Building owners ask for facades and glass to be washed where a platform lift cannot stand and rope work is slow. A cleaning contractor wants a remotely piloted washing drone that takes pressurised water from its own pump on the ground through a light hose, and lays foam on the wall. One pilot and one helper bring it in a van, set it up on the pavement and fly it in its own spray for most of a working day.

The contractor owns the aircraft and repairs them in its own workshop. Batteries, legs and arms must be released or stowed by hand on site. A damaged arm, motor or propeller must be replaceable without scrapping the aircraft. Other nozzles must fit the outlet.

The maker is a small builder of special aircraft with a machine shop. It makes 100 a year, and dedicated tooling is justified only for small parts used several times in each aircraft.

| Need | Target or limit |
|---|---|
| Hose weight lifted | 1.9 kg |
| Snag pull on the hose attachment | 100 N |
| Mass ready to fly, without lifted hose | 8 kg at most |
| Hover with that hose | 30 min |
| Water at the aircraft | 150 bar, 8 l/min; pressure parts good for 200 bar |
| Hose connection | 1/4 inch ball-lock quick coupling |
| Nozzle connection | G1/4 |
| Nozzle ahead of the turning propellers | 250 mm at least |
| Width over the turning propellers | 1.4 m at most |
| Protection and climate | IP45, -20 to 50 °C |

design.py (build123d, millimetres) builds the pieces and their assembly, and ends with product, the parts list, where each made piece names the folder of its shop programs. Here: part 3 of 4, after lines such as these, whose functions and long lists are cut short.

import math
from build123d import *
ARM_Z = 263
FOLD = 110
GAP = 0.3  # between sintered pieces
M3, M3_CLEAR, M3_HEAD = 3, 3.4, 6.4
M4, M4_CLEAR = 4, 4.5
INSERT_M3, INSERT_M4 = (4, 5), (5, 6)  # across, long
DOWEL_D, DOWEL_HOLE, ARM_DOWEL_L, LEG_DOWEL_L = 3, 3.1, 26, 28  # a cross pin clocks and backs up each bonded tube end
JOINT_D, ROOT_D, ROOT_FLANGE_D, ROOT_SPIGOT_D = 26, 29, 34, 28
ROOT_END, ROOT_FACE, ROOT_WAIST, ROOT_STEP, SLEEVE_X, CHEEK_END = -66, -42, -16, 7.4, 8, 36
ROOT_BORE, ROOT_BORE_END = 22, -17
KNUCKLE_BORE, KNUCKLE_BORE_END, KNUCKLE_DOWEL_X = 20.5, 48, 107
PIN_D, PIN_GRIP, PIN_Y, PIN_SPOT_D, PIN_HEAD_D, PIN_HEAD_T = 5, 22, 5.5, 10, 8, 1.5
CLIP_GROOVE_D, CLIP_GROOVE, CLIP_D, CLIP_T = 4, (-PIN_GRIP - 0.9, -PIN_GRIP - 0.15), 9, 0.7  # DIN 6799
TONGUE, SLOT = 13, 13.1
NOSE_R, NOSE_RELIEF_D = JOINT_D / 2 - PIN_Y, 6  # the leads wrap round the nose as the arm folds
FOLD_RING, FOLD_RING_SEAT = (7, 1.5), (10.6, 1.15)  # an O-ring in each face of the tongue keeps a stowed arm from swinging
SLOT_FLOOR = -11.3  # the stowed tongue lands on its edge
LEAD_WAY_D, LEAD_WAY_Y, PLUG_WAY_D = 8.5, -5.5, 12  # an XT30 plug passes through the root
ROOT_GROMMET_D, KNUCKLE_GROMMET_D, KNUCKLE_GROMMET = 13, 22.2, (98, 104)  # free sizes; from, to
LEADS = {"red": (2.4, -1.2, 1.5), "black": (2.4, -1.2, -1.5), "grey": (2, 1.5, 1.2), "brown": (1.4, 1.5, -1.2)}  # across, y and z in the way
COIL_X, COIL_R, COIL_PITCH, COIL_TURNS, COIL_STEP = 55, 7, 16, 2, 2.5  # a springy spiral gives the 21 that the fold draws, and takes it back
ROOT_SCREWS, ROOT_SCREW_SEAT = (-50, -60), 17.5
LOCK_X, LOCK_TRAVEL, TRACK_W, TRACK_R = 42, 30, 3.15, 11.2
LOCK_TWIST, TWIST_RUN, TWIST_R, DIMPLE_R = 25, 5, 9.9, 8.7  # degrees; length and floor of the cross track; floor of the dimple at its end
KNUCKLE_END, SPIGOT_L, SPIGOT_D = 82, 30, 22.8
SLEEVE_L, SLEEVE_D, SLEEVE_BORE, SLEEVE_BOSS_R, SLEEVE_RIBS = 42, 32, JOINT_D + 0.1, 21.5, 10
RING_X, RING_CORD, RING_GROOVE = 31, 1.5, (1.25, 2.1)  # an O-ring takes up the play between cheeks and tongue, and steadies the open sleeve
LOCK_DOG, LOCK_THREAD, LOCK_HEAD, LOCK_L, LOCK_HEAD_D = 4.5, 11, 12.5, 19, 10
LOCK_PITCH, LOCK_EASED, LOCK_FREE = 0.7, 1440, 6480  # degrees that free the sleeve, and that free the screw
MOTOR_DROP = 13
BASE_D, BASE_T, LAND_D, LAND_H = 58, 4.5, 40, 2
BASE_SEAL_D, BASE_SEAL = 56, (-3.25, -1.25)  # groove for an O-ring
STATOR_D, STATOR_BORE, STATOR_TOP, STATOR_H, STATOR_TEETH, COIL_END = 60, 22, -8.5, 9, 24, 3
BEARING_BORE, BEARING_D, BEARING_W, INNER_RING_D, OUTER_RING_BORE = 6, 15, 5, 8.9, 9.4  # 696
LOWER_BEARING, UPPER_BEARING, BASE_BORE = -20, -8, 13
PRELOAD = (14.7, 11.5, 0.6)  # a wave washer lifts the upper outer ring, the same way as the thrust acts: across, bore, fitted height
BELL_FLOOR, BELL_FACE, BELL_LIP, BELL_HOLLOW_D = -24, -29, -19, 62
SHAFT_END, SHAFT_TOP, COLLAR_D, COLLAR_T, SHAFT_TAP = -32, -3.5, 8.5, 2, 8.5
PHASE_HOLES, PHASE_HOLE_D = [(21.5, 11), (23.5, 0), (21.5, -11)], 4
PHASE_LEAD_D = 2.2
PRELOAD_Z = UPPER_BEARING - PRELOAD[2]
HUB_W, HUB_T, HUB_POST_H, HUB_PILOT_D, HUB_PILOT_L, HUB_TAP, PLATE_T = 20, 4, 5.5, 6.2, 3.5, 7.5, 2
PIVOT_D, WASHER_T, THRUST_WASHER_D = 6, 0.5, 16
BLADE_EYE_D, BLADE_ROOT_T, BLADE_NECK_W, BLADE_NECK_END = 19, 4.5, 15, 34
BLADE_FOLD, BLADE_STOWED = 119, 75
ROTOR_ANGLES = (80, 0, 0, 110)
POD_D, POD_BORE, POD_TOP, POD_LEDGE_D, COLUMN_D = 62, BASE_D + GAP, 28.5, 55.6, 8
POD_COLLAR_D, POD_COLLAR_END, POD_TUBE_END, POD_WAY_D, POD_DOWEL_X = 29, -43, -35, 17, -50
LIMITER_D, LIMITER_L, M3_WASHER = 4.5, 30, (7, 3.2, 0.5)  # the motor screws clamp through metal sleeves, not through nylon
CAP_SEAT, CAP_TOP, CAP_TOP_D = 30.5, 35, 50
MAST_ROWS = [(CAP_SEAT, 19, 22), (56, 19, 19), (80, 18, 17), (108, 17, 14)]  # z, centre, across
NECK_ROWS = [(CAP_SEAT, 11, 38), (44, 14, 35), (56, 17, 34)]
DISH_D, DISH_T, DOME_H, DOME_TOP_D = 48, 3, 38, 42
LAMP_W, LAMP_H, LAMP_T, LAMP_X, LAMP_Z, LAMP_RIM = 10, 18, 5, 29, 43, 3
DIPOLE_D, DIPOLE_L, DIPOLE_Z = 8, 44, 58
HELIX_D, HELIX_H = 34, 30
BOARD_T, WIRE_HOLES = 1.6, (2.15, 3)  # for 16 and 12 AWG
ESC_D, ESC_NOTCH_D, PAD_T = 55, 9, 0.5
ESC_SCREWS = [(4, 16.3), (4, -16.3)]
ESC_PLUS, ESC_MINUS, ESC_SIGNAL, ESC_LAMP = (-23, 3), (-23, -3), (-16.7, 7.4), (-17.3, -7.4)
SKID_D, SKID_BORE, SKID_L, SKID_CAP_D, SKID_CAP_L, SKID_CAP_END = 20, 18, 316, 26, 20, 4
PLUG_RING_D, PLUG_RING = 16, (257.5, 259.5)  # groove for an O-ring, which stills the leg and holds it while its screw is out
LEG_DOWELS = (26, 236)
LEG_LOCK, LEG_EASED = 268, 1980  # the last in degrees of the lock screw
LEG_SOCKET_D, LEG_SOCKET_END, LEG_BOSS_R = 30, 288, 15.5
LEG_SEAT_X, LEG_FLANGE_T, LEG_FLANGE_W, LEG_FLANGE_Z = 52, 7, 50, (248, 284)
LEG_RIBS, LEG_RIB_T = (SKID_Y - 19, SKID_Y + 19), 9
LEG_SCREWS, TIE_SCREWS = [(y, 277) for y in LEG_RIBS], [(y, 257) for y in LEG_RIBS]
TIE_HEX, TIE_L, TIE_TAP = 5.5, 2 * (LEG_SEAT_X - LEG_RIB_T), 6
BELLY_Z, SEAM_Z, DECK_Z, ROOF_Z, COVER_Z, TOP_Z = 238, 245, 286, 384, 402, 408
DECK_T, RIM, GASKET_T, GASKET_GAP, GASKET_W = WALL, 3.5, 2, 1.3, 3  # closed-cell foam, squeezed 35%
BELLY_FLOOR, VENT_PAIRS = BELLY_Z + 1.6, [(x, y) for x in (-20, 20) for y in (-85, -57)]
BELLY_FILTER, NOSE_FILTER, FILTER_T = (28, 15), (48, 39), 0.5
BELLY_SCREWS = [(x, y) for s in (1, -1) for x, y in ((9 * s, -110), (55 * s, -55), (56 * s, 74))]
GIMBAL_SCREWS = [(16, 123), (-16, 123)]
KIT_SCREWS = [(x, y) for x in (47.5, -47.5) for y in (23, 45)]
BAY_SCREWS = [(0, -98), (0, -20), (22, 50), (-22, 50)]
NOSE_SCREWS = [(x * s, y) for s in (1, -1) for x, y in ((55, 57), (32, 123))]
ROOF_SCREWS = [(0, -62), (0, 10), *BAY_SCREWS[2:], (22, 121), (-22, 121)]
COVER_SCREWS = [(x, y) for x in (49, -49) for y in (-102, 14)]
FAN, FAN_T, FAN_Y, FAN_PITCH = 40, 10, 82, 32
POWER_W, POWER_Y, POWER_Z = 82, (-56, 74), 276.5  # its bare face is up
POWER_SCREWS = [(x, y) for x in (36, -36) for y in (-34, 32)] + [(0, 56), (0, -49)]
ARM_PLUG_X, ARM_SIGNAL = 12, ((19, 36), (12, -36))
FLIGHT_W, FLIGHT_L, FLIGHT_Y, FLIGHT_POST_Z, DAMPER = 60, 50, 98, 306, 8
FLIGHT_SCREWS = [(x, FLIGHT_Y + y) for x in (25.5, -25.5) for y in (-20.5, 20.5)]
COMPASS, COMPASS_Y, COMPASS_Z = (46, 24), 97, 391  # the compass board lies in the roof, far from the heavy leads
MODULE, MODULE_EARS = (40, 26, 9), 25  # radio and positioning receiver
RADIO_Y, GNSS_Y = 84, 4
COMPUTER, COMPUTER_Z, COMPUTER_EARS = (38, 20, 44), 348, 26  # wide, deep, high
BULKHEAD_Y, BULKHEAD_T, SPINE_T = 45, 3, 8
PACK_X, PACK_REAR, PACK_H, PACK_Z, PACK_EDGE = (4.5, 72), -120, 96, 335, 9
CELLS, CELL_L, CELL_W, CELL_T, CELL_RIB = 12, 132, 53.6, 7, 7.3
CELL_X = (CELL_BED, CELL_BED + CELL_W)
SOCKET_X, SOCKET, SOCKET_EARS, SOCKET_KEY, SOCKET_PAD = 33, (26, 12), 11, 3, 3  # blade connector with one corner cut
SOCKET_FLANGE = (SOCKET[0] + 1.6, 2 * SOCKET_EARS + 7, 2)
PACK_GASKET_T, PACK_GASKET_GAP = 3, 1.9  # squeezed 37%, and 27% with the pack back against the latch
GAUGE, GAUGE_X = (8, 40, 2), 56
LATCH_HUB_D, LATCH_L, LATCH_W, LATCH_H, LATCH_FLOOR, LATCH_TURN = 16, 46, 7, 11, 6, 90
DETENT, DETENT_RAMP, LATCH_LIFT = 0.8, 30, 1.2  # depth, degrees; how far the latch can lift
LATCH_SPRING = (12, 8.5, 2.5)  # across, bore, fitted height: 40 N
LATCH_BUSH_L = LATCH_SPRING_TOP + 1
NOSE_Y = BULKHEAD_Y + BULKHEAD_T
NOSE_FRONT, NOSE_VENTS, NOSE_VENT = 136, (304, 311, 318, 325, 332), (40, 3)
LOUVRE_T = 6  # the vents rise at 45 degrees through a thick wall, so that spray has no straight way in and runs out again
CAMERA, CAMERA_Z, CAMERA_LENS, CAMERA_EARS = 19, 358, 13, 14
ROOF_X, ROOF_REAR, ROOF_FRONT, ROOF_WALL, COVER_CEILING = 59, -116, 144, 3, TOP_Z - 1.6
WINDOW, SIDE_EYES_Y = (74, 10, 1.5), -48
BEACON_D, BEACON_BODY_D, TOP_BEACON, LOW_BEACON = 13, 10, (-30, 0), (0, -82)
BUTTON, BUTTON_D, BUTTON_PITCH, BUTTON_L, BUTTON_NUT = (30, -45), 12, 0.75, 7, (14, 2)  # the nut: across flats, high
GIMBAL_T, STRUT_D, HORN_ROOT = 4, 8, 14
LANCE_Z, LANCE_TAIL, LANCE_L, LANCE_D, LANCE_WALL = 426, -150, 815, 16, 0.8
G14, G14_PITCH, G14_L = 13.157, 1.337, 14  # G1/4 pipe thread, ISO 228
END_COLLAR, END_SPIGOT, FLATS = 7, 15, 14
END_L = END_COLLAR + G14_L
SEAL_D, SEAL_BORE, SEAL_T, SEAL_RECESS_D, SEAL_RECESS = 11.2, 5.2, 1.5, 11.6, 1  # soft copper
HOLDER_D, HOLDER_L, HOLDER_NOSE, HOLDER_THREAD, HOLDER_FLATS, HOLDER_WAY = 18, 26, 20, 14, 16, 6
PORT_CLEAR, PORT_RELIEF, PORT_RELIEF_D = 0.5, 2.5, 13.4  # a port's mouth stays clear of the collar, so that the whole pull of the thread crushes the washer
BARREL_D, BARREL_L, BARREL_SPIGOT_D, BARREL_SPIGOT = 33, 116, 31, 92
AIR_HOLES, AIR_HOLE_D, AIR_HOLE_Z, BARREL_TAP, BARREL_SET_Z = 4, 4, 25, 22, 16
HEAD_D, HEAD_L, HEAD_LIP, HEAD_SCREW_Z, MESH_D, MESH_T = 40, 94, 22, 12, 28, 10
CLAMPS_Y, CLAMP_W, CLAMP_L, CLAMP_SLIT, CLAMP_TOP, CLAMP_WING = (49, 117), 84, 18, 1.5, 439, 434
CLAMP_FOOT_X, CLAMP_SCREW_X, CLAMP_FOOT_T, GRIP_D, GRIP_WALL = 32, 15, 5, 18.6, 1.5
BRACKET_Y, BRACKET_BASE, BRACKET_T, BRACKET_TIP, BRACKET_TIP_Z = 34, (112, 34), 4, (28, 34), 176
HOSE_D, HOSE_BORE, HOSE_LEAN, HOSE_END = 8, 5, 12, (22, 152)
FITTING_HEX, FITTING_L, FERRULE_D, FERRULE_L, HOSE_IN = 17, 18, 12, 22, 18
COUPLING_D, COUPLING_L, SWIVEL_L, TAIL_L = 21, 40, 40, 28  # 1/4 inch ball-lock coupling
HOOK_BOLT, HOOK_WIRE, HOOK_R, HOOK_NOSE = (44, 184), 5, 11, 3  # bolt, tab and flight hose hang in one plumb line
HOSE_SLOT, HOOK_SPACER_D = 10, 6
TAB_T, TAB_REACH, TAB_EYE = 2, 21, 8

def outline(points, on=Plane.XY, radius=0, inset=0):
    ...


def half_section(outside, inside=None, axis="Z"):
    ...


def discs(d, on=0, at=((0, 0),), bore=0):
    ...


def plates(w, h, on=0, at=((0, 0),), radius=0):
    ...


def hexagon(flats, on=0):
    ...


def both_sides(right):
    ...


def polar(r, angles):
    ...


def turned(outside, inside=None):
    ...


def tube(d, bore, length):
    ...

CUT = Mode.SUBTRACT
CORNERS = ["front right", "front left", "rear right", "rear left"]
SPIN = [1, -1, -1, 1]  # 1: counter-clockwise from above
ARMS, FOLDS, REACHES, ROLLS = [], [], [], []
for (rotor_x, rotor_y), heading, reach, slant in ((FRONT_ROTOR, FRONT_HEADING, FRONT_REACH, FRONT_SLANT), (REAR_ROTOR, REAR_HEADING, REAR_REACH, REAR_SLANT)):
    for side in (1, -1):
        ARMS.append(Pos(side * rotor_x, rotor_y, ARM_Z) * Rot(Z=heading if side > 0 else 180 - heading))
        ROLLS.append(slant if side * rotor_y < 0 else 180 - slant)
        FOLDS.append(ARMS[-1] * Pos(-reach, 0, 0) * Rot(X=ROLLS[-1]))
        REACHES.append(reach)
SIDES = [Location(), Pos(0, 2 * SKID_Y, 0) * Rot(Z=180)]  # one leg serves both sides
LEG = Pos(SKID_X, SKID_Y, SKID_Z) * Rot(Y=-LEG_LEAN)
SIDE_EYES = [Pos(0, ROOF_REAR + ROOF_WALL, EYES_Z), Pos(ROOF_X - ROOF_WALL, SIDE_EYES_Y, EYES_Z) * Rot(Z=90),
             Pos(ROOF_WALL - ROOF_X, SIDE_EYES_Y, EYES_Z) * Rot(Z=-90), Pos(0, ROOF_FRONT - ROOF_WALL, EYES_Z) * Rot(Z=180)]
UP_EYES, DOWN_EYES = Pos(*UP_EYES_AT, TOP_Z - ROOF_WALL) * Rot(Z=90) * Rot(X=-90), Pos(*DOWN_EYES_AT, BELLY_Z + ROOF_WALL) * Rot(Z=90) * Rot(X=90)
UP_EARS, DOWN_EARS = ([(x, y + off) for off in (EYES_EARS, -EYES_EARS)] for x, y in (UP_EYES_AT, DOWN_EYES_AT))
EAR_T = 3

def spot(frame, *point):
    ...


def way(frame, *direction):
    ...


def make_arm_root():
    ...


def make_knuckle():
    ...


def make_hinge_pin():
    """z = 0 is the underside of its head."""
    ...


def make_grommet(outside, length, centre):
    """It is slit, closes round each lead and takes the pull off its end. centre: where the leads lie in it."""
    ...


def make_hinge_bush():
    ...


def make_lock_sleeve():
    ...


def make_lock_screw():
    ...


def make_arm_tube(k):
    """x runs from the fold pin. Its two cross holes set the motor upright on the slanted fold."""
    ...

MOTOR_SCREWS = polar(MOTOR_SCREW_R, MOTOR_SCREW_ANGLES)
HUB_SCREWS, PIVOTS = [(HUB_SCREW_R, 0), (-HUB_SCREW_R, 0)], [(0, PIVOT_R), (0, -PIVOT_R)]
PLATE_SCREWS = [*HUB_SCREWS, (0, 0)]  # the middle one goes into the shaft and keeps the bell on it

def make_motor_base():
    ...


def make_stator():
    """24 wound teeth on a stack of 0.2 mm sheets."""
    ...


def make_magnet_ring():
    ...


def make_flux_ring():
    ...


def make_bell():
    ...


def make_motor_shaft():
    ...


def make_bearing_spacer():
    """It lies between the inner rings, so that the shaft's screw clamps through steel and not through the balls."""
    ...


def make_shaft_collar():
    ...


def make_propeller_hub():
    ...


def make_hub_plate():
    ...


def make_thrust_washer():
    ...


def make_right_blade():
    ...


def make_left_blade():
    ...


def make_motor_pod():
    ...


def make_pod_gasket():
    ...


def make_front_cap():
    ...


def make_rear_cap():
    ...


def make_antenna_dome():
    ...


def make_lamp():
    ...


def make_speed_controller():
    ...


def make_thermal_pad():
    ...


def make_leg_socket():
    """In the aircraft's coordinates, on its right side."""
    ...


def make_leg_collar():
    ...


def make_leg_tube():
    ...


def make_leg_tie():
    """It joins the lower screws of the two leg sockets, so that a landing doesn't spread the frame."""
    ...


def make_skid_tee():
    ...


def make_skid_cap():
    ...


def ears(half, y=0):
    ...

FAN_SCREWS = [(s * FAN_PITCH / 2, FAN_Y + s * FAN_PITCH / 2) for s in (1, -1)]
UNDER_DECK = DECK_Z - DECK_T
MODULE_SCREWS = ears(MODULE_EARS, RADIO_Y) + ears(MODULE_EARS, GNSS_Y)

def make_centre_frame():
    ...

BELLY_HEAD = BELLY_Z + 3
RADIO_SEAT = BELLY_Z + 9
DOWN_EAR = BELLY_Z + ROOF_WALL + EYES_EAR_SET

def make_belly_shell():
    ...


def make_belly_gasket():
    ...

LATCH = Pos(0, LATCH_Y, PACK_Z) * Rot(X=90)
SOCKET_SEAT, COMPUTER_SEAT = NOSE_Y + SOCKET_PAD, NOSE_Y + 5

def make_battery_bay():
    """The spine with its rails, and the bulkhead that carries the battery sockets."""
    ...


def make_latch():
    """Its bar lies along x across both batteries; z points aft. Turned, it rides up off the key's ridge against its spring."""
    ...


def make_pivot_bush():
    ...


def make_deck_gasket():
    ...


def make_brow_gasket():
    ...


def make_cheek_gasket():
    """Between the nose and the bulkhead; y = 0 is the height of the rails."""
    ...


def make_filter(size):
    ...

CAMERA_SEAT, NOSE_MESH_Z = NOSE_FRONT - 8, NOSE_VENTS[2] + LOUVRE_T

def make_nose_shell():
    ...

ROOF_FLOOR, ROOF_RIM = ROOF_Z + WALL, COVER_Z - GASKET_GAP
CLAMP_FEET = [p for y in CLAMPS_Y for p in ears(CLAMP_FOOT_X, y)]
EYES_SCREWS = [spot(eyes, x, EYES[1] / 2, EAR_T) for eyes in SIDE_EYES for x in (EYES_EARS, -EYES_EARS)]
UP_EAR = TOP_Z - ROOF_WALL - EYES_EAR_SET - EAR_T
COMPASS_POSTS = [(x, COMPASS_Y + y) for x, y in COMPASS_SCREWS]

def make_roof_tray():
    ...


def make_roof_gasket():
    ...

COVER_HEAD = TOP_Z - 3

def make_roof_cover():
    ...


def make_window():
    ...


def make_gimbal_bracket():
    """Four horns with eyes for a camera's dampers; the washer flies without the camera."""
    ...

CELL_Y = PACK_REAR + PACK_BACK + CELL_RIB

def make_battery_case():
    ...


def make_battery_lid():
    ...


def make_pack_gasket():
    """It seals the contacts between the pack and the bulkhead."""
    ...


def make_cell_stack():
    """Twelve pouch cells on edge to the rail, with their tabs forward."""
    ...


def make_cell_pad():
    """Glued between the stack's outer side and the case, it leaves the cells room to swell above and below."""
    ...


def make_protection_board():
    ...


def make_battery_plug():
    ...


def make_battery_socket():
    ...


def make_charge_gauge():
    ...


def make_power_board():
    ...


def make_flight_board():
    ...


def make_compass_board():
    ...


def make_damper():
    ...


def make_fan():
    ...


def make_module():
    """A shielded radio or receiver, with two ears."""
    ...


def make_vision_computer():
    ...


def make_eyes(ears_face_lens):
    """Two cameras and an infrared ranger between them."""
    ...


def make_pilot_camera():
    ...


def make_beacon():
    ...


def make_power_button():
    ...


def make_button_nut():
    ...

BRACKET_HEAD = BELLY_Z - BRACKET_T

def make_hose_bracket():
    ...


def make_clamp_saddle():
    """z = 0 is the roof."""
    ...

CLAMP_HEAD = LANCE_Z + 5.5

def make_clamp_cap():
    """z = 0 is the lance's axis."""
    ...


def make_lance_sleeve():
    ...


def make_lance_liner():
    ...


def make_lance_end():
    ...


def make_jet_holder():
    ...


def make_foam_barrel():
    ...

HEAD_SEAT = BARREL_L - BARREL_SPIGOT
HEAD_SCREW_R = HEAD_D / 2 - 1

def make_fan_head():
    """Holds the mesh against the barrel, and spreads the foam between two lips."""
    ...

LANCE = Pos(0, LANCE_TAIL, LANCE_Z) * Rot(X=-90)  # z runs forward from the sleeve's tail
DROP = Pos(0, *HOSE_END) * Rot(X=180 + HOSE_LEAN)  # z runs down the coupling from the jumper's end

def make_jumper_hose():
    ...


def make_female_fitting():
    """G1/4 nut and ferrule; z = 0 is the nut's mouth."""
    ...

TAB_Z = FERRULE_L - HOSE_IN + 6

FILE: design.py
NIPPLE_L = 11


def make_male_fitting():
    """Ferrule, hexagon and G1/4 thread; z = 0 is the hose's end."""
    with BuildPart() as fitting:
        extrude(discs(FERRULE_D, -HOSE_IN), FERRULE_L)
        extrude(hexagon(FITTING_HEX, FERRULE_L - HOSE_IN), 6)
        extrude(discs(G14, TAB_Z), NIPPLE_L)
        extrude(discs(HOSE_D), -HOSE_IN, mode=CUT)
        Hole(HOSE_BORE / 2)
    return fitting.part


def make_hook_tab():
    with BuildPart() as tab:
        with BuildSketch() as plan:
            Circle(COUPLING_D / 2)
            with Locations((0, TAB_REACH)):
                Circle(TAB_EYE / 2 + 3.5)
            make_hull()
            Circle(G14 / 2 + 0.15, mode=CUT)
            with Locations((0, TAB_REACH)):
                Circle(TAB_EYE / 2, mode=CUT)
        extrude(amount=TAB_T)
    return tab.part


COUPLING_Z = TAB_Z + TAB_T + GAP  # the tab swivels, and the coupling seats on its washer
COUPLING_FLOOR = TAB_Z + NIPPLE_L + SEAL_T - COUPLING_Z
BALL_RING = [(5.9, -8), (4.9, -7), (4.9, -5), (5.9, -4)]  # the locking balls in the nipple's groove


def make_coupling_socket():
    r = COUPLING_D / 2
    return turned([(r - 1, 0, 0.5), (r - 1, 16), (r, 16), (r, 22), (r - 0.7, 23), (r - 0.7, 32), (r, 33), (r, COUPLING_L, 0.8)],
                  [(G14 / 2, 0), (G14 / 2, COUPLING_FLOOR), (3, COUPLING_FLOOR), (3, COUPLING_L - 18), (5.9, COUPLING_L - 18), *[(r, COUPLING_L + z) for r, z in BALL_RING], (5.9, COUPLING_L)])


def make_coupling_plug():
    """The nipple, with the swivel and the ferrule of the flight hose; z = 0 is the socket's mouth."""
    end = SWIVEL_L + TAIL_L
    return turned([(5.9, -18, 0.8), *BALL_RING, (5.9, 4), (8.5, 4, 0.6), (8.5, 14), (7.5, 14), (7.5, 18), (9, 18, 0.6), (9, SWIVEL_L - 6), (7, SWIVEL_L), (5.5, SWIVEL_L), (5.5, end, 0.6)], [(HOSE_BORE / 2, -18), (HOSE_BORE / 2, end)])


def hook_centres():
    """The middles of the snap hook's two bends: one hangs on the bolt, the other carries the tab."""
    bolt, eye = Vector(0, *HOOK_BOLT), spot(DROP, 0, -TAB_REACH, COUPLING_Z - TAB_T / 2)
    return bolt - Vector(0, 0, HOOK_R - (HOOK_WIRE + HOOK_SPACER_D) / 2), eye - way(DROP, 0, HOOK_R, 0)


def hook_plane():
    """x runs from the upper bend to the lower one."""
    top, bottom = hook_centres()
    return Plane(top, (bottom - top).normalized(), (1, 0, 0)), (bottom - top).length


def make_snap_hook():
    plane, length = hook_plane()
    with BuildPart() as hook:
        with BuildLine(plane) as path:
            Line((HOOK_NOSE, HOOK_R), (0, HOOK_R))
            ThreePointArc((0, HOOK_R), (-HOOK_R, 0), (0, -HOOK_R))
            Line((0, -HOOK_R), (length, -HOOK_R))
            ThreePointArc((length, -HOOK_R), (length + HOOK_R, 0), (length, HOOK_R))
            Line((length, HOOK_R), (length - HOOK_NOSE, HOOK_R))
        sweep(discs(HOOK_WIRE, Plane(plane.from_local_coords((HOOK_NOSE, HOOK_R)), z_dir=plane.x_dir)), path.line)
    return hook.part


def make_snap_gate():
    plane, length = hook_plane()
    with BuildPart() as gate:
        extrude(discs(HOOK_WIRE + 1, Plane(plane.from_local_coords((HOOK_NOSE, HOOK_R)), z_dir=plane.x_dir)), length - 2 * HOOK_NOSE)
    return gate.part

# ---------------------------------------------------------------- standard parts
def make_screw(kind, d, length):
    head, high = {"ISO4762": {3: (5.5, 3), 4: (7, 4)}, "ISO7380": {3: (5.7, 1.65)}, "TAPPING": {2.9: (5.5, 2.4), 2.2: (4.2, 1.8)}}[kind][d]
    tip = [(0.1 * d, -length), (d / 2, 0.8 * d - length)] if kind == "TAPPING" else [(d / 2, -length, 0.35)]
    crown = {"ISO4762": [(head / 2, high, 0.25)], "ISO7380": [(head / 2, 0.25), (head / 2 - 0.7, 1.1), (1.4, high)], "TAPPING": [(head / 2, 0.55 * high), (head / 3, high)]}[kind]
    with BuildPart() as screw:
        revolve(half_section([*tip, (d / 2, 0), (head / 2, 0), *crown]), Axis.Z)
        if kind == "TAPPING":
            for size in ((d, 0.2 * d), (0.2 * d, d)):
                extrude(plates(*size, high), -high / 2, mode=CUT)
        else:
            extrude(hexagon(2 if kind == "ISO7380" else {3: 2.5, 4: 3}[d], high), -0.55 * high, mode=CUT)
    return screw.part


def make_insert(size, d):
    return turned([(size[0] / 2, -size[1]), (size[0] / 2, 0)], [(d / 2, -size[1]), (d / 2, 0)])


def make_dowel(length):
    return turned([(DOWEL_D / 2, 0, 0.3), (DOWEL_D / 2, length, 0.3)])


def o_ring(bore, cord):
    return Torus((bore + cord) / 2, cord / 2)


def make_lock_nut():
    with BuildPart() as nut:
        extrude(hexagon(7), 3.2)
        extrude(discs(6.6, 3.2), 1.8, taper=15)
        Hole(M4 / 2)
    return nut.part


def make_e_clip():
    """Its mouth opens toward -y."""
    with BuildPart() as clip:
        extrude(discs(CLIP_D, bore=CLIP_GROOVE_D), CLIP_T)
        extrude(outline(both_sides([(1.67, 0), (1.67, -1.6), (3.2, -CLIP_D / 2)])), CLIP_T, mode=CUT)
    return clip.part


def make_set_screw(length):
    with BuildPart() as screw:
        revolve(half_section([(M3 / 2, -length, 0.35), (M3 / 2, 0)]), Axis.Z)
        extrude(hexagon(1.5), -2, mode=CUT)
    return screw.part


# ---------------------------------------------------------------- assembly
AT = {}


def placed(name, piece, places):
    AT[name] = list(places)
    return [place * piece for place in AT[name]]


def on_top(points, z):
    """Places for screws that go down from the level z."""
    return [Pos(x, y, z) for x, y in points]


def from_below(points, z):
    return [Pos(x, y, z) * Rot(X=180) for x, y in points]


def each(frames, *places):
    return [frame * place for frame in frames for place in places]


if __name__ == "__main__":
    here, aft, forward, outward = Location(), Rot(X=90), Rot(X=-90), Rot(Y=90)
    motors = each(ARMS, Pos(0, 0, -MOTOR_DROP))
    tubes = [arm * Pos(-reach, 0, 0) for arm, reach in zip(ARMS, REACHES)]
    pin_up = [1 if way(fold, 0, 0, 1).Z > 0 else -1 for fold in FOLDS]
    sleeves = [fold * Rot(X=90 - 90 * up) for fold, up in zip(FOLDS, pin_up)]  # thumb screws up
    rotors = [motor * Rot(Z=angle) for motor, angle in zip(motors, ROTOR_ANGLES)]
    pivots = each(rotors, *[Pos(x, y, BELL_FACE - HUB_T) * Rot(Z=math.copysign(90, y)) for x, y in PIVOTS])
    blade_z, plate_z = -WASHER_T - BLADE_ROOT_T / 2, BELL_FACE - HUB_T - HUB_POST_H - PLATE_T
    right_hand = [k for k in range(8) if SPIN[k // 2] > 0]
    left_hand = [k for k in range(8) if SPIN[k // 2] < 0]
    dishes = each(motors[2:], Pos(NECK_ROWS[-1][1], 0, NECK_ROWS[-1][0] + DISH_T))
    legs = each(SIDES, LEG)
    packs = [Pos(0, 0, PACK_Z), Pos(0, 0, PACK_Z) * Rot(Y=180)]
    sockets = each(packs, Pos(SOCKET_X, BULKHEAD_Y, 0))
    flight = Pos(0, FLIGHT_Y, FLIGHT_POST_Z + DAMPER)
    power = Pos(0, 0, POWER_Z) * Rot(Y=180)
    lance_ends = [LANCE * Pos(0, 0, LANCE_L), LANCE * Rot(X=180)]
    holder = lance_ends[0] * Pos(0, 0, END_COLLAR + PORT_CLEAR)
    barrel = holder * Pos(0, 0, HOLDER_L)
    head = barrel * Pos(0, 0, BARREL_SPIGOT)
    coupling = DROP * Pos(0, 0, COUPLING_Z)
    clamp_screws = [p for y in CLAMPS_Y for p in ears(CLAMP_SCREW_X, y)]
    leg_screws, tie_screws = ([side * Pos(LEG_SEAT_X, y, z) * outward for side in SIDES for y, z in points] for points in (LEG_SCREWS, TIE_SCREWS))
    pins = [fold * Pos(0, PIN_Y, 0) * Rot(Y=90 - 90 * up) * Pos(0, 0, PIN_GRIP / 2) for fold, up in zip(FOLDS, pin_up)]  # heads up
    squeezed, fold_ring_z = (GASKET_GAP - GASKET_T) / 2, (SLOT + TONGUE) / 4 - FOLD_RING_SEAT[1] / 2
    inner_ring, outer_ring = tube(INNER_RING_D, BEARING_BORE, BEARING_W), tube(BEARING_D, OUTER_RING_BORE, BEARING_W)
    bearings = each(motors, Pos(0, 0, LOWER_BEARING), Pos(0, 0, UPPER_BEARING))

    assembly = Compound(children=[
        *placed("Centre frame", make_centre_frame(), [here]),  # Centre frame
        *placed("Belly shell", make_belly_shell(), [here]),  # Belly shell
        *placed("Belly gasket", make_belly_gasket(), [Pos(0, 0, SEAM_Z - GASKET_GAP + squeezed)]),  # Belly gasket
        *placed("Battery bay", make_battery_bay(), [here]),  # Battery bay
        *placed("Nose shell", make_nose_shell(), [here]),  # Nose shell
        *placed("Deck gasket", make_deck_gasket(), [Pos(0, 0, DECK_Z + squeezed)]),  # Deck gasket
        *placed("Brow gasket", make_brow_gasket(), [Pos(0, 0, ROOF_Z - GASKET_GAP + squeezed)]),  # Brow gasket
        *placed("Cheek gasket", make_cheek_gasket(), each([Pos(0, NOSE_Y + GASKET_T / 2, PACK_Z) * Rot(Z=a) for a in (0, 180)], aft * Pos(0, 0, -GASKET_T / 2))),  # Cheek gasket
        *placed("Nose vent mesh", make_filter(NOSE_FILTER), [Pos(0, NOSE_FRONT - LOUVRE_T, NOSE_MESH_Z) * aft]),  # Nose vent mesh
        *placed("Belly vent mesh", make_filter(BELLY_FILTER), on_top(VENT_PAIRS, BELLY_FLOOR)),  # Belly vent mesh
        *placed("Roof tray", make_roof_tray(), [here]),  # Roof tray
        *placed("Roof gasket", make_roof_gasket(), [Pos(0, 0, ROOF_RIM + squeezed)]),  # Roof gasket
        *placed("Roof cover", make_roof_cover(), [here]),  # Roof cover
        *placed("Gimbal bracket", make_gimbal_bracket(), [here]),  # Gimbal bracket
        *placed("Sensor window", make_window(), each([*SIDE_EYES, UP_EYES, DOWN_EYES], Pos(0, WINDOW[2] - ROOF_WALL, 0) * aft)),  # Sensor window
        *placed("Side stereo camera", make_eyes(False), SIDE_EYES),  # Side stereo camera
        *placed("Vertical stereo camera", make_eyes(True), [UP_EYES, DOWN_EYES]),  # Vertical stereo camera
        *placed("Pilot camera", make_pilot_camera(), [Pos(0, CAMERA_SEAT, CAMERA_Z)]),  # Pilot camera
        *placed("Beacon", make_beacon(), [*on_top([TOP_BEACON], TOP_Z), *from_below([LOW_BEACON], BELLY_Z)]),  # Beacon
        *placed("Power button", make_power_button(), on_top([BUTTON], TOP_Z)),  # Power button
        *placed("Button nut", make_button_nut(), from_below([BUTTON], COVER_CEILING)),  # Button nut
        *placed("Power board", make_power_board(), [power]),  # Power board
        *placed("Flight board", make_flight_board(), [flight]),  # Flight board
        *placed("Compass board", make_compass_board(), [Pos(0, COMPASS_Y, COMPASS_Z)]),  # Compass board
        *placed("Board damper", make_damper(), on_top(FLIGHT_SCREWS, FLIGHT_POST_Z)),  # Board damper
        *placed("Cooling fan", make_fan(), [Pos(0, FAN_Y, DECK_Z)]),  # Cooling fan
        *placed("Vision computer", make_vision_computer(), [Pos(0, COMPUTER_SEAT, COMPUTER_Z)]),  # Vision computer
        *placed("Radio module", make_module(), [Pos(0, RADIO_Y, RADIO_SEAT)]),  # Radio module
        *placed("Positioning receiver", make_module(), [Pos(0, GNSS_Y, RADIO_SEAT)]),  # Positioning receiver
        *placed("Battery socket", make_battery_socket(), sockets),  # Battery socket
        *placed("Battery case", make_battery_case(), packs),  # Battery case
        *placed("Battery lid", make_battery_lid(), packs),  # Battery lid
        *placed("Battery cells", make_cell_stack(), packs),  # Battery cells
        *placed("Cell pad", make_cell_pad(), each(packs, Pos(CELL_X[1], CELL_Y + CELL_L / 2, 0) * outward)),  # Cell pad
        *placed("Protection board", make_protection_board(), packs),  # Protection board
        *placed("Battery plug", make_battery_plug(), sockets),  # Battery plug
        *placed("Pack gasket", make_pack_gasket(), each(sockets, aft * Pos(0, 0, PACK_GASKET_GAP + GAP - PACK_GASKET_T))),  # Pack gasket
        *placed("Charge gauge", make_charge_gauge(), each(packs, Pos(GAUGE_X, PACK_REAR, 0))),  # Charge gauge
        *placed("Battery latch", make_latch(), [LATCH]),  # Battery latch
        *placed("Latch spring", tube(*LATCH_SPRING), [LATCH * Pos(0, 0, LATCH_FLOOR)]),  # Latch spring
        *placed("Arm root", make_arm_root(), FOLDS),  # Arm root
        *placed("Knuckle", make_knuckle(), FOLDS),  # Knuckle
        *placed("Fold ring", o_ring(*FOLD_RING), each(FOLDS, Pos(0, PIN_Y, fold_ring_z), Pos(0, PIN_Y, -fold_ring_z) * Rot(X=180))),  # Fold ring
        *placed("Hinge pin", make_hinge_pin(), pins),  # Hinge pin
        *placed("Pin clip", make_e_clip(), each(pins, Pos(0, 0, (sum(CLIP_GROOVE) - CLIP_T) / 2))),  # Pin clip
        *placed("Hinge bush", make_hinge_bush(), each(FOLDS, Pos(0, PIN_Y, TONGUE / 2) * Rot(X=180), Pos(0, PIN_Y, -TONGUE / 2))),  # Hinge bush
        *placed("Root grommet", make_grommet(ROOT_GROMMET_D, SLOT_FLOOR - ROOT_BORE_END, 0), each(FOLDS, Pos(ROOT_BORE_END, LEAD_WAY_Y, 0) * outward)),  # Root grommet
        *placed("Knuckle grommet", make_grommet(KNUCKLE_GROMMET_D, KNUCKLE_GROMMET[1] - KNUCKLE_GROMMET[0], LEAD_WAY_Y), each(FOLDS, Pos(KNUCKLE_GROMMET[0], 0, 0) * outward)),  # Knuckle grommet
        *placed("Lock sleeve", make_lock_sleeve(), sleeves),  # Lock sleeve
        *placed("Friction ring", o_ring(JOINT_D, RING_CORD), each(sleeves, Pos(RING_X, 0, 0) * outward)),  # Friction ring
        *placed("Lock screw", make_lock_screw(), each(sleeves, Pos(LOCK_X, 0, SLEEVE_BOSS_R - LOCK_HEAD)) + each(legs, Pos(LEG_BOSS_R - LOCK_HEAD, 0, LEG_LOCK) * outward)),  # Lock screw
        *placed("Lock insert", make_insert(INSERT_M4, M4), each(sleeves, Pos(LOCK_X, 0, SLEEVE_BOSS_R)) + each(legs, Pos(LEG_BOSS_R, 0, LEG_LOCK) * outward)),  # Lock insert
        *placed("Front right tube", make_arm_tube(0), [tubes[0]]),  # Front right tube
        *placed("Front left tube", make_arm_tube(1), [tubes[1]]),  # Front left tube
        *placed("Rear right tube", make_arm_tube(2), [tubes[2]]),  # Rear right tube
        *placed("Rear left tube", make_arm_tube(3), [tubes[3]]),  # Rear left tube
        *placed("Arm dowel", make_dowel(ARM_DOWEL_L), [place * Pos(0, 0, -ARM_DOWEL_L / 2) for sleeve, arm in zip(sleeves, ARMS) for place in (sleeve * Pos(KNUCKLE_DOWEL_X, 0, 0), arm * Pos(POD_DOWEL_X, 0, 0))]),  # Arm dowel
        *placed("Motor pod", make_motor_pod(), motors),  # Motor pod
        *placed("Pod gasket", make_pod_gasket(), each(motors, Pos(0, 0, POD_TOP - GASKET_GAP + squeezed))),  # Pod gasket
        *placed("Motor screw sleeve", tube(LIMITER_D, M3_WASHER[1], LIMITER_L), each(motors, *on_top(MOTOR_SCREWS, 0))),  # Motor screw sleeve
        *placed("Motor screw washer", tube(*M3_WASHER), each(motors, *on_top(MOTOR_SCREWS, LIMITER_L))),  # Motor screw washer
        *placed("Front pod cap", make_front_cap(), motors[:2]),  # Front pod cap
        *placed("Rear pod cap", make_rear_cap(), motors[2:]),  # Rear pod cap
        *placed("Antenna dome", make_antenna_dome(), dishes),  # Antenna dome
        *placed("Satellite antenna", turned([(HELIX_D / 2, 0), (HELIX_D / 2, 6), (HELIX_D / 2 - 3, 6), (HELIX_D / 2 - 3, HELIX_H, 2)]), dishes),  # Satellite antenna
        *placed("Radio antenna", turned([(DIPOLE_D / 2, 0), (DIPOLE_D / 2, DIPOLE_L, 1)]), each(motors[:2], Pos(MAST_ROWS[-1][1], 0, DIPOLE_Z))),  # Radio antenna
        *placed("Front lamp", make_lamp(), each(motors[:2], Pos(LAMP_X, 0, LAMP_Z))),  # Front lamp
        *placed("Rear lamp", make_lamp(), each(motors[2:], Pos(LAMP_X, 0, LAMP_Z))),  # Rear lamp
        *placed("Speed controller", make_speed_controller(), each(motors, Pos(0, 0, LAND_H + PAD_T))),  # Speed controller
        *placed("Thermal pad", make_thermal_pad(), each(motors, Pos(0, 0, LAND_H))),  # Thermal pad
        *placed("Motor base", make_motor_base(), motors),  # Motor base
        *placed("Base seal", o_ring(BASE_SEAL_D, RING_CORD), each(motors, Pos(0, 0, sum(BASE_SEAL) / 2))),  # Base seal
        *placed("Phase lead seal", tube(PHASE_HOLE_D + GAP, PHASE_LEAD_D, BASE_T), each(motors, *on_top(PHASE_HOLES, -BASE_T))),  # Phase lead seal
        *placed("Preload washer", tube(*PRELOAD), each(motors, Pos(0, 0, PRELOAD_Z))),  # Preload washer
        *placed("Motor stator", make_stator(), motors),  # Motor stator
        *placed("Bearing outer ring", outer_ring, bearings),  # Bearing outer ring
        *placed("Bearing inner ring", inner_ring, bearings),  # Bearing inner ring
        *placed("Motor bell", make_bell(), rotors),  # Motor bell
        *placed("Flux ring", make_flux_ring(), rotors),  # Flux ring
        *placed("Magnet ring", make_magnet_ring(), rotors),  # Magnet ring
        *placed("Motor shaft", make_motor_shaft(), motors),  # Motor shaft
        *placed("Bearing spacer", make_bearing_spacer(), each(motors, Pos(0, 0, LOWER_BEARING + BEARING_W))),  # Bearing spacer
        *placed("Shaft collar", make_shaft_collar(), each(motors, Pos(0, 0, UPPER_BEARING + BEARING_W))),  # Shaft collar
        *placed("Propeller hub", make_propeller_hub(), each(rotors, Pos(0, 0, BELL_FACE))),  # Propeller hub
        *placed("Hub plate", make_hub_plate(), each(rotors, Pos(0, 0, plate_z))),  # Hub plate
        *placed("Pivot bush", make_pivot_bush(), [LATCH]),  # Pivot bush
        *placed("Thrust washer", make_thrust_washer(), each(pivots, Pos(0, 0, -WASHER_T))),  # Thrust washer
        *placed("Wave washer", tube(12, 6.4, WASHER_T), each(pivots, Pos(0, 0, -HUB_POST_H))),  # Wave washer
        *placed("Propeller blade CCW", make_right_blade(), [pivots[k] * Pos(0, 0, blade_z) for k in right_hand]),  # Propeller blade CCW
        *placed("Propeller blade CW", make_left_blade(), [pivots[k] * Pos(0, 0, blade_z) for k in left_hand]),  # Propeller blade CW
        *placed("Leg socket", make_leg_socket(), SIDES),  # Leg socket
        *placed("Leg tie", make_leg_tie(), [Pos(-TIE_L / 2, y, z) * outward * Rot(Z=90) for y, z in TIE_SCREWS]),  # Leg tie
        *placed("Leg collar", make_leg_collar(), legs),  # Leg collar
        *placed("Leg ring", o_ring(PLUG_RING_D, RING_CORD), each(legs, Pos(0, 0, sum(PLUG_RING) / 2))),  # Leg ring
        *placed("Leg tube", make_leg_tube(), legs),  # Leg tube
        *placed("Leg dowel", make_dowel(LEG_DOWEL_L), each(legs, *[Pos(-LEG_DOWEL_L / 2, 0, z) * outward for z in LEG_DOWELS])),  # Leg dowel
        *placed("Skid tee", make_skid_tee(), legs),  # Skid tee
        *placed("Skid tube", tube(SKID_D, SKID_BORE, SKID_L), each(legs, Pos(0, SKID_L / 2, 0) * aft)),  # Skid tube
        *placed("Skid cap", make_skid_cap(), each(legs, Pos(0, SKID_L / 2, 0) * forward, Pos(0, -SKID_L / 2, 0) * aft)),  # Skid cap
        *placed("Hose bracket", make_hose_bracket(), [here]),  # Hose bracket
        *placed("Clamp saddle", make_clamp_saddle(), [Pos(0, y, TOP_Z) for y in CLAMPS_Y]),  # Clamp saddle
        *placed("Clamp cap", make_clamp_cap(), [Pos(0, y, LANCE_Z) for y in CLAMPS_Y]),  # Clamp cap
        *placed("Clamp liner", tube(LANCE_D + 2 * GRIP_WALL, LANCE_D - GAP, CLAMP_L), [Pos(0, y + CLAMP_L / 2, LANCE_Z) * aft for y in CLAMPS_Y]),  # Clamp liner
        *placed("Lance sleeve", make_lance_sleeve(), [LANCE]),  # Lance sleeve
        *placed("Lance liner", make_lance_liner(), [LANCE * Pos(0, 0, -END_L)]),  # Lance liner
        *placed("Lance end", make_lance_end(), lance_ends),  # Lance end
        *placed("Sealing washer", tube(SEAL_D, SEAL_BORE, SEAL_T), [*each(lance_ends, Pos(0, 0, END_L)), DROP * Pos(0, 0, TAB_Z + NIPPLE_L)]),  # Sealing washer
        *placed("Jet holder", make_jet_holder(), [holder]),  # Jet holder
        *placed("Foam barrel", make_foam_barrel(), [barrel]),  # Foam barrel
        *placed("Foam mesh", turned([(MESH_D / 2, 0), (MESH_D / 2, MESH_T)]), [head * Pos(0, 0, HEAD_SEAT)]),  # Foam mesh
        *placed("Fan head", make_fan_head(), [head]),  # Fan head
        *placed("Jumper hose", make_jumper_hose(), [here]),  # Jumper hose
        *placed("Female hose fitting", make_female_fitting(), [lance_ends[1] * Pos(0, 0, END_COLLAR + PORT_CLEAR)]),  # Female hose fitting
        *placed("Male hose fitting", make_male_fitting(), [DROP]),  # Male hose fitting
        *placed("Hook tab", make_hook_tab(), [DROP * Pos(0, 0, TAB_Z + GAP) * Rot(Z=180)]),  # Hook tab
        *placed("Coupling socket", make_coupling_socket(), [coupling]),  # Coupling socket
        *placed("Coupling plug", make_coupling_plug(), [coupling * Pos(0, 0, COUPLING_L)]),  # Coupling plug
        *placed("Snap hook", make_snap_hook(), [here]),  # Snap hook
        *placed("Snap gate", make_snap_gate(), [here]),  # Snap gate
        *placed("Hook bolt", make_screw("ISO4762", 4, 35), [Pos(BRACKET_TIP[0] / 2, *HOOK_BOLT) * outward]),  # Hook bolt
        *placed("Hook spacer", tube(HOOK_SPACER_D, M4 + GAP, HOSE_SLOT), [Pos(-HOSE_SLOT / 2, *HOOK_BOLT) * outward]),  # Hook spacer
        *placed("Hook nut", make_lock_nut(), [Pos(-BRACKET_TIP[0] / 2, *HOOK_BOLT) * Rot(Y=-90)]),  # Hook nut
        *placed("Frame insert", make_insert(INSERT_M3, M3), leg_screws + from_below(KIT_SCREWS, SEAM_Z) + on_top(FLIGHT_SCREWS, FLIGHT_POST_Z)),  # Frame insert
        *placed("Latch insert", make_insert(INSERT_M3, M3), [LATCH]),  # Latch insert
        *placed("Roof insert", make_insert(INSERT_M3, M3), on_top(CLAMP_FEET, COVER_Z)),  # Roof insert
        *placed("Saddle insert", make_insert(INSERT_M3, M3), on_top(clamp_screws, LANCE_Z - CLAMP_SLIT / 2)),  # Saddle insert
        *placed("Root screw, thread lock", make_screw("ISO7380", 3, 8), each(FOLDS, *[Rot(X=a) * Pos(x, 0, ROOT_SCREW_SEAT) for a in (0, 180) for x in ROOT_SCREWS])),  # Root screw, thread lock
        *placed("Shaft screw, thread lock", make_screw("ISO7380", 3, 8), each(motors, Pos(0, 0, UPPER_BEARING + BEARING_W + COLLAR_T))),  # Shaft screw, thread lock
        *placed("Controller screw, thread lock", make_screw("ISO7380", 3, 8), each(motors, *on_top(ESC_SCREWS, LAND_H + PAD_T + BOARD_T))),  # Controller screw, thread lock
        *placed("Motor screw, thread lock", make_screw("ISO4762", 3, 35), each(motors, *on_top(MOTOR_SCREWS, LIMITER_L + M3_WASHER[2]))),  # Motor screw, thread lock
        *placed("Hub screw, thread lock", make_screw("ISO7380", 3, 16), each(rotors, *from_below(PLATE_SCREWS, plate_z))),  # Hub screw, thread lock
        *placed("Pivot screw, thread lock", make_screw("ISO7380", 3, 8), each(rotors, *from_below(PIVOTS, plate_z))),  # Pivot screw, thread lock
        *placed("Latch screw, thread lock", make_screw("ISO7380", 3, 16), [LATCH * Pos(0, 0, LATCH_BUSH_L)]),  # Latch screw, thread lock
        *placed("Leg screw, thread lock", make_screw("ISO4762", 3, 12), each(leg_screws, Pos(0, 0, LEG_FLANGE_T))),  # Leg screw, thread lock
        *placed("Tie screw, thread lock", make_screw("ISO4762", 3, 20), each(tie_screws, Pos(0, 0, LEG_FLANGE_T))),  # Tie screw, thread lock
        *placed("Barrel set screw", make_set_screw(8), [barrel * Pos(0, HOLDER_THREAD / 2 + 8, BARREL_SET_Z) * forward]),  # Barrel set screw
        *placed("Bracket screw, thread lock", make_screw("ISO7380", 3, 16), from_below(KIT_SCREWS, BRACKET_HEAD)),  # Bracket screw, thread lock
        *placed("Saddle screw, thread lock", make_screw("ISO7380", 3, 16), on_top(CLAMP_FEET, TOP_Z + CLAMP_FOOT_T)),  # Saddle screw, thread lock
        *placed("Clamp screw, thread lock", make_screw("ISO7380", 3, 12), on_top(clamp_screws, CLAMP_HEAD)),  # Clamp screw, thread lock
        *placed("Flight board screw, thread lock", make_screw("ISO7380", 3, 6), on_top(FLIGHT_SCREWS, FLIGHT_POST_Z + DAMPER + BOARD_T)),  # Flight board screw, thread lock
        *placed("Deck screw", make_screw("TAPPING", 2.9, 9.5), from_below(BAY_SCREWS + NOSE_SCREWS, UNDER_DECK)),  # Deck screw
        *placed("Power board screw", make_screw("TAPPING", 2.9, 9.5), from_below(POWER_SCREWS, POWER_Z - BOARD_T)),  # Power board screw
        *placed("Roof screw", make_screw("TAPPING", 2.9, 9.5), on_top(ROOF_SCREWS, ROOF_FLOOR)),  # Roof screw
        *placed("Cover screw", make_screw("TAPPING", 2.9, 9.5), on_top(COVER_SCREWS, COVER_HEAD)),  # Cover screw
        *placed("Belly screw", make_screw("TAPPING", 2.9, 13), from_below(BELLY_SCREWS, BELLY_HEAD)),  # Belly screw
        *placed("Gimbal screw", make_screw("TAPPING", 2.9, 19), from_below(GIMBAL_SCREWS, BELLY_Z - GIMBAL_T)),  # Gimbal screw
        *placed("Fan screw", make_screw("TAPPING", 2.9, 16), on_top(FAN_SCREWS, DECK_Z + FAN_T)),  # Fan screw
        *placed("Roof camera screw", make_screw("TAPPING", 2.2, 9.5), [Pos(p) for p in EYES_SCREWS] + on_top(UP_EARS, UP_EAR + EAR_T)),  # Roof camera screw
        *placed("Belly module screw", make_screw("TAPPING", 2.2, 9.5), on_top(DOWN_EARS, DOWN_EAR + EAR_T) + on_top(MODULE_SCREWS, RADIO_SEAT + EAR_T)),  # Belly module screw
        *placed("Nose camera screw", make_screw("TAPPING", 2.2, 9.5), [Pos(x, CAMERA_SEAT - EAR_T, z) * aft for x, z in ears(CAMERA_EARS, CAMERA_Z)]),  # Nose camera screw
        *placed("Computer screw", make_screw("TAPPING", 2.2, 9.5), [Pos(0, COMPUTER_SEAT + EAR_T, COMPUTER_Z + z) * forward for z in (COMPUTER_EARS, -COMPUTER_EARS)]),  # Computer screw
        *placed("Socket screw", make_screw("TAPPING", 2.2, 6.5), each(sockets, *[Pos(0, SOCKET_SEAT - BULKHEAD_Y + SOCKET_FLANGE[2], z) * forward for z in (SOCKET_EARS, -SOCKET_EARS)])),  # Socket screw
        *placed("Compass screw", make_screw("TAPPING", 2.2, 6.5), on_top(COMPASS_POSTS, COMPASS_Z + BOARD_T)),  # Compass screw
        *placed("Head screw", make_screw("TAPPING", 2.2, 6.5), [head * Rot(Z=a) * Pos(HEAD_SCREW_R, 0, HEAD_SCREW_Z) * outward for a in (0, 180)]),  # Head screw
    ])

    # ------------------------------------------------------------ names, steps and leads
    def copy(name, k=0):
        return f"{name}-{k + 1}"

    def copies(name, which=None):
        return [copy(name, k) for k in (range(len(AT[name])) if which is None else which)]

    def share(name, k, count=None):
        """The k-th set of copies: those of one arm, leg or battery."""
        count = count or len(AT[name]) // 4
        return range(k * count, (k + 1) * count)

    def numbers(vector):
        return [round(v, 4) for v in vector]

    def put(name, which=None, along=(0, 0, 1), travel=40):
        """One step for each direction; along is read in the piece's own coordinates."""
        steps = {}
        for k in range(len(AT[name])) if which is None else which:
            steps.setdefault(tuple(numbers(way(AT[name][k], *along))), []).append(copy(name, k))
        return [{"put": names, "from": list(direction), "travel": travel} for direction, names in steps.items()]

    def first(name, k=0):
        return [{"put": [copy(name, k)]}]

    def group(name, steps, direction, travel):
        return [{"group": name, "steps": steps}, {"put": ["@" + name], "from": numbers(direction), "travel": travel}]

    UP, DOWN, OUT, IN, FORE, AFT = (0, 0, 1), (0, 0, -1), (1, 0, 0), (-1, 0, 0), (0, 1, 0), (0, -1, 0)
    blades = {k: ("Propeller blade CCW", right_hand.index(k)) if k in right_hand else ("Propeller blade CW", left_hand.index(k)) for k in range(8)}
    bodies, joints, stops, drives, joins, cables = {"frame": ["Centre frame-1"]}, [], [], [], [], []
    arm_steps, propeller_steps, stowed = [], [], []

    def lead(d, colour, *points):
        """points: (body, frame, point, direction), both read in that frame."""
        cables.append({"d": d, "finish": colour + " rubber", "through": [[body, numbers(spot(frame, *p)), numbers(way(frame, *v).normalized())] for body, frame, p, v in points]})

    def fixed(d, colour, *points):
        lead(d, colour, *[("frame", here, p, v) for p, v in points])

    PLUG_Z, HEADER = POWER_Z - BOARD_T - 2.6, 4.2  # middle of an XT30 plug; height of a GH header
    HEADER_Z, FLIGHT_Z, ESC_Z = POWER_Z - BOARD_T - HEADER, FLIGHT_POST_Z + DAMPER + BOARD_T + HEADER, LAND_H + PAD_T + BOARD_T
    MODULE_TOP, OVER_TIES = RADIO_SEAT + MODULE[2], TIE_SCREWS[0][1] + TIE_HEX / 2 + 2

    for k, corner in enumerate(CORNERS):
        arm, sleeve, screw, rotor, lock, hinge, spin = (f"{corner} {part}" for part in ("arm", "sleeve", "thumb screw", "rotor", "lock", "fold", "propeller"))
        end, side, j = "Front" if k < 2 else "Rear", 1 - 2 * (k % 2), k % 2
        fold, motor, pair = FOLDS[k], motors[k], share("Thrust washer", k)
        antenna, arm_tube = copy("Radio antenna" if k < 2 else "Satellite antenna", j), f"{corner.capitalize()} tube"
        bodies[arm] = [copy(n, k) for n in ("Knuckle", "Knuckle grommet", "Motor pod", "Pod gasket", "Speed controller", "Thermal pad", "Motor base", "Base seal", "Preload washer", "Motor stator")] + [antenna, copy(arm_tube)]
        bodies[arm] += [copy(f"{end} {n}", j) for n in ("pod cap", "lamp")] + ([copy("Antenna dome", j)] if k > 1 else [])
        bodies[arm] += [c for n in ("Hinge bush", "Fold ring", "Arm dowel", "Bearing outer ring", "Phase lead seal", "Controller screw, thread lock", "Motor screw, thread lock", "Motor screw sleeve", "Motor screw washer")
                        for c in copies(n, share(n, k))]
        bodies[sleeve] = [copy(n, k) for n in ("Lock sleeve", "Lock insert", "Friction ring")]
        bodies[screw] = [copy("Lock screw", k)]
        bodies[rotor] = [copy(n, k) for n in ("Motor bell", "Flux ring", "Magnet ring", "Motor shaft", "Bearing spacer", "Shaft collar", "Shaft screw, thread lock", "Propeller hub", "Hub plate")]
        bodies[rotor] += [c for n in ("Bearing inner ring", "Hub screw, thread lock", "Pivot screw, thread lock", "Thrust washer", "Wave washer") for c in copies(n, share(n, k))]

        # With its screw eased, the sleeve turns until the screw stands over the straight track, then slides off the cheeks.
        twist = pin_up[k] * LOCK_TWIST
        ready = {spin: -SPIN[k] * ROTOR_ANGLES[k], screw: LOCK_EASED, f"{lock}.turn": twist, f"{lock}.slide": LOCK_TRAVEL, f"{corner} blade 1": -BLADE_STOWED, f"{corner} blade 2": BLADE_STOWED}
        stowed.append(ready)
        joints += [{"name": hinge, "type": "hinge", "on": "frame", "moves": arm, "at": numbers(spot(fold, 0, PIN_Y, 0)), "axis": numbers(way(fold, *UP)), "range": [0, FOLD], "holds_by": [copy("Lock sleeve", k), copy("Arm root", k)]},
                   {"name": lock, "type": "turn-slide", "on": arm, "moves": sleeve, "at": numbers(spot(fold, LOCK_X, 0, 0)), "axis": numbers(way(fold, *OUT)),
                    "range": {"slide": [0, LOCK_TRAVEL], "turn": sorted([0, twist])}, "after": {screw: LOCK_EASED, f"{lock}.turn": twist}, "holds_by": [copy("Friction ring", k), copy("Knuckle", k)]},
                   {"name": screw, "type": "screw", "on": sleeve, "moves": screw, "at": numbers(spot(sleeves[k], LOCK_X, 0, SLEEVE_BOSS_R)), "axis": numbers(way(sleeves[k], *UP)), "pitch": LOCK_PITCH, "range": [0, LOCK_FREE], "comes_out": True},
                   {"name": spin, "type": "hinge", "on": arm, "moves": rotor, "at": numbers(motor.position), "axis": [0, 0, SPIN[k]]}]
        stops += [{"joint": hinge, "at": at, "between": [copy("Knuckle", k), copy("Arm root", k)]} for at in (0, FOLD)] + [{"joint": screw, "at": 0, "between": [copy("Lock screw", k), copy("Lock insert", k)]}]
        stops += [{"joint": f"{lock}.turn", "at": at, "between": [copy("Lock screw", k), copy("Knuckle", k)]} for at in (0, twist)]
        drives.append({"joint": spin, "by": [copy("Motor stator", k), copy("Magnet ring", k)], "rated": 0.9, "peak": 1.6, "speed": 27600, "brake": False})
        for n, b in enumerate(pair, 1):
            name, blade = f"{corner} blade {n}", copy(*blades[b])
            bodies[name] = [blade]
            joints.append({"name": name, "type": "hinge", "on": rotor, "moves": name, "at": numbers(pivots[b].position), "axis": [0, 0, 1], "range": [-BLADE_FOLD, BLADE_FOLD], "holds_by": [copy("Wave washer", b), blade]})
            stops += [{"joint": name, "at": at, "between": [blade, copy("Propeller hub", k)]} for at in (-BLADE_FOLD, BLADE_FOLD)]

        # The root is bedded in epoxy, which carries the arm's moment and seals the socket; its screws clock it and back the bond up.
        # Tube ends are abraded and bonded with an epoxy whose glass beads keep the carbon off the metal, and their dowels go in wet.
        joins += [[copy("Root grommet", k), copy("Arm root", k), "press"], [copy("Knuckle grommet", k), copy("Knuckle", k), "press"],
                  [copy("Lock insert", k), copy("Lock sleeve", k), "press"], [copy("Arm root", k), "Centre frame-1", "glue"],
                  [copy(arm_tube), copy("Knuckle", k), "glue"], [copy(arm_tube), copy("Motor pod", k), "glue"],
                  [copy(f"{end} lamp", j), copy(f"{end} pod cap", j), "glue"], [antenna, copy(f"{end} pod cap", j), "glue"],
                  [copy("Motor stator", k), copy("Motor base", k), "glue"], [copy("Flux ring", k), copy("Motor bell", k), "glue"],
                  [copy("Magnet ring", k), copy("Flux ring", k), "glue"], [copy("Motor shaft", k), copy("Motor bell", k), "press"]]
        joins += [[copy("Hinge bush", b), copy("Knuckle", k), "press"] for b in pair] + [[copy("Arm dowel", b), copy(arm_tube), "glue"] for b in pair]
        # The motor screws' sleeves go in wet with epoxy and stand on the waxed base, and the screws are tightened before it sets: the motor has no play, and the bores are shut.
        joins += [[c, copy("Motor pod", k), "glue"] for c in copies("Motor screw sleeve", share("Motor screw sleeve", k))]
        joins += [[c, copy("Motor base", k), "press"] for c in copies("Phase lead seal", share("Phase lead seal", k))]
        joins.append([copy("Bearing outer ring", pair[0]), copy("Motor base", k), "glue"])  # the lower one is fixed by retaining compound, and the upper one floats
        joins += [[copy("Bearing inner ring", b), copy("Motor shaft", k), "press"] for b in pair]
        joins += [[copy("Antenna dome", j), copy("Rear pod cap", j), "glue"]] if k > 1 else []

        # The bell with its rings is balanced to G6.3 before its bearing goes on, and blades are weighed and fitted in pairs within 0.05 g.
        lower, upper = ([{"put": [copy("Bearing outer ring", b), copy("Bearing inner ring", b)], "from": list(UP), "travel": 25}] for b in pair)
        rotor_steps = first("Motor bell", k) + put("Motor shaft", [k]) + put("Flux ring", [k]) + put("Magnet ring", [k]) + lower
        motor_steps = first("Motor base", k) + put("Base seal", [k], travel=10) + put("Motor stator", [k], DOWN) + put("Phase lead seal", share("Phase lead seal", k), travel=10) + group(rotor, rotor_steps, DOWN, 40)
        motor_steps += put("Bearing spacer", [k]) + put("Preload washer", [k]) + upper + put("Shaft collar", [k]) + put("Shaft screw, thread lock", [k])
        motor_steps += put("Thermal pad", [k]) + put("Speed controller", [k]) + put("Controller screw, thread lock", pair)
        cap_steps = first(f"{end} pod cap", j) + put(f"{end} lamp", [j], OUT) + (put("Radio antenna", [j], DOWN, 90) if k < 2 else put("Satellite antenna", [j]) + put("Antenna dome", [j]))
        steps = first("Knuckle", k) + put("Knuckle grommet", [k], travel=20) + put("Hinge bush", pair, DOWN, 15) + put("Fold ring", pair, travel=10)
        steps += group(sleeve, first("Lock sleeve", k) + put("Lock insert", [k]) + put("Friction ring", [k], travel=10), way(fold, *OUT), 110) + put("Lock screw", [k])
        steps += put(arm_tube, along=OUT) + put("Motor pod", [k], OUT) + put("Arm dowel", pair) + group(f"{corner} motor", motor_steps, DOWN, 40)
        steps += put("Motor screw sleeve", share("Motor screw sleeve", k)) + put("Pod gasket", [k]) + group(f"{corner} cap", cap_steps, UP, 20)
        steps += [step for n in ("Motor screw washer", "Motor screw, thread lock") for step in put(n, share(n, k), travel=90)]
        arm_steps += group(arm, steps, way(fold, *OUT), 60) + put("Hinge pin", [k]) + put("Pin clip", [k], FORE, 15)
        steps = first("Propeller hub", k) + put("Thrust washer", pair, DOWN) + put(blades[pair[0]][0], [blades[b][1] for b in pair], DOWN)
        steps += put("Wave washer", pair, DOWN) + put("Hub plate", [k], DOWN) + put("Pivot screw, thread lock", pair)
        propeller_steps += group(spin, steps, DOWN, 30) + put("Hub screw, thread lock", share("Hub screw, thread lock", k))

        # Supply pair, signal lead and antenna coax are gripped in the root, pass the nose of the tongue, and run free in the knuckle.
        # There they are bonded side by side and heat-set into a springy PUR spiral, whose far end is gripped and sealed in the spigot.
        fore = 1 if k < 2 else -1
        edge, (signal_x, signal_y), inlet = POWER_Y[k < 2], ARM_SIGNAL[k > 1], POD_TUBE_END - SPIGOT_L - 5

        def arm_lead(colour, start, end):
            (d, y, z), begin = LEADS[colour], COIL_X + COIL_STEP * list(LEADS).index(colour)
            rise, turns = COIL_PITCH / (2 * math.pi), polar(COIL_R, range(225, 225 + 360 * COIL_TURNS, 90))
            points = [("frame", fold, (x, LEAD_WAY_Y + y, z), OUT) for x in (ROOT_END - 2, SLOT_FLOOR)] + [(arm, fold, (x, LEAD_WAY_Y + y, z), OUT) for x in (NOSE_RELIEF_D / 2, KNUCKLE_BORE_END - 2)]
            points += [(arm, fold, (begin + n * COIL_PITCH / 4, u, v), (rise, -v, u)) for n, (u, v) in enumerate(turns)]
            points += [(arm, fold, (x, LEAD_WAY_Y + y, z), OUT) for x in (KNUCKLE_GROMMET[0], KNUCKLE_END + SPIGOT_L)]
            lead(d, colour, *[("frame", here, p, v) for p, v in start], *points, *[(arm, motor, p, v) for p, v in end])

        for colour, pin, (x, y) in (("red", 2.5, ESC_PLUS), ("black", -2.5, ESC_MINUS)):
            arm_lead(colour, [((side * ARM_PLUG_X - fore * pin, edge, PLUG_Z), (0, fore, 0))], [((inlet, y, MOTOR_DROP), OUT), ((x - MOTOR_DROP + ESC_Z, y, MOTOR_DROP), OUT), ((x, y, ESC_Z), DOWN)])
        arm_lead("grey", [((side * signal_x, signal_y, HEADER_Z), DOWN), *[((side * signal_x, y, HEADER_Z - 9), (0, fore, 0)) for y in (signal_y + fore * 9, fore * 76)]],
                 [((inlet, 3.5, MOTOR_DROP + 3.5), OUT), ((ESC_SIGNAL[0] - 8, ESC_SIGNAL[1], MOTOR_DROP + 3.5), OUT), ((*ESC_SIGNAL, ESC_Z + HEADER), DOWN)])
        if k < 2:
            start, mast = [((side * 8, RADIO_Y, MODULE_TOP + 0.7), AFT), ((side * 14, RADIO_Y - 20, MODULE_TOP + 2), (side, 0, 0)), ((side * 23, RADIO_Y - 8, MODULE_TOP + 3), FORE)], (MAST_ROWS[-1][1], 0, DIPOLE_Z)
        else:
            start, mast = [((side * 12, GNSS_Y + 4, MODULE_TOP + 0.7), AFT), ((side * 11, LEG_RIBS[0], OVER_TIES), AFT), ((side * 8, -74, ARM_Z - 4), AFT)], (NECK_ROWS[-1][1], 0, NECK_ROWS[-1][0] + DISH_T)
        arm_lead("brown", start, [((inlet, -3, MOTOR_DROP + 4), OUT), ((-28, -3, MOTOR_DROP + 5), OUT), ((4, -1, 22), (1, 0, 0.2)), ((mast[0] - 1, 0, CAP_TOP - 2), UP), (mast, UP)])
        for x, y in PHASE_HOLES:
            lead(PHASE_LEAD_D, "black", (arm, motor, (x, y, STATOR_TOP + COIL_END), UP), (arm, motor, (x, y, LAND_H + PAD_T), UP))
        lead(1.2, "white", (arm, motor, (LAMP_X, 0, LAMP_Z), IN), (arm, motor, (19, 0, LAMP_Z - 8), DOWN), (arm, motor, (19, 0, POD_TOP - 1), DOWN), (arm, motor, (*ESC_LAMP, ESC_Z + HEADER), DOWN))

    # The rear arms stow first, and the front ones pass under them.
    for k, corner in enumerate(CORNERS):
        joint = next(j for j in joints if j["name"] == f"{corner} fold")
        joint["after"] = stowed[k] if k > 1 else {**stowed[k + 2], f"{CORNERS[k + 2]} fold": FOLD, **stowed[k]}

    bodies["latch"] = ["Battery latch-1"]
    joints.append({"name": "battery latch", "type": "turn-slide", "on": "frame", "moves": "latch", "at": numbers(LATCH.position), "axis": [0, -1, 0], "range": {"slide": [0, LATCH_LIFT], "turn": [0, LATCH_TURN]},
                   "after": {"battery latch.slide": LATCH_LIFT}, "holds_by": ["Latch spring-1", "Battery latch-1"]})
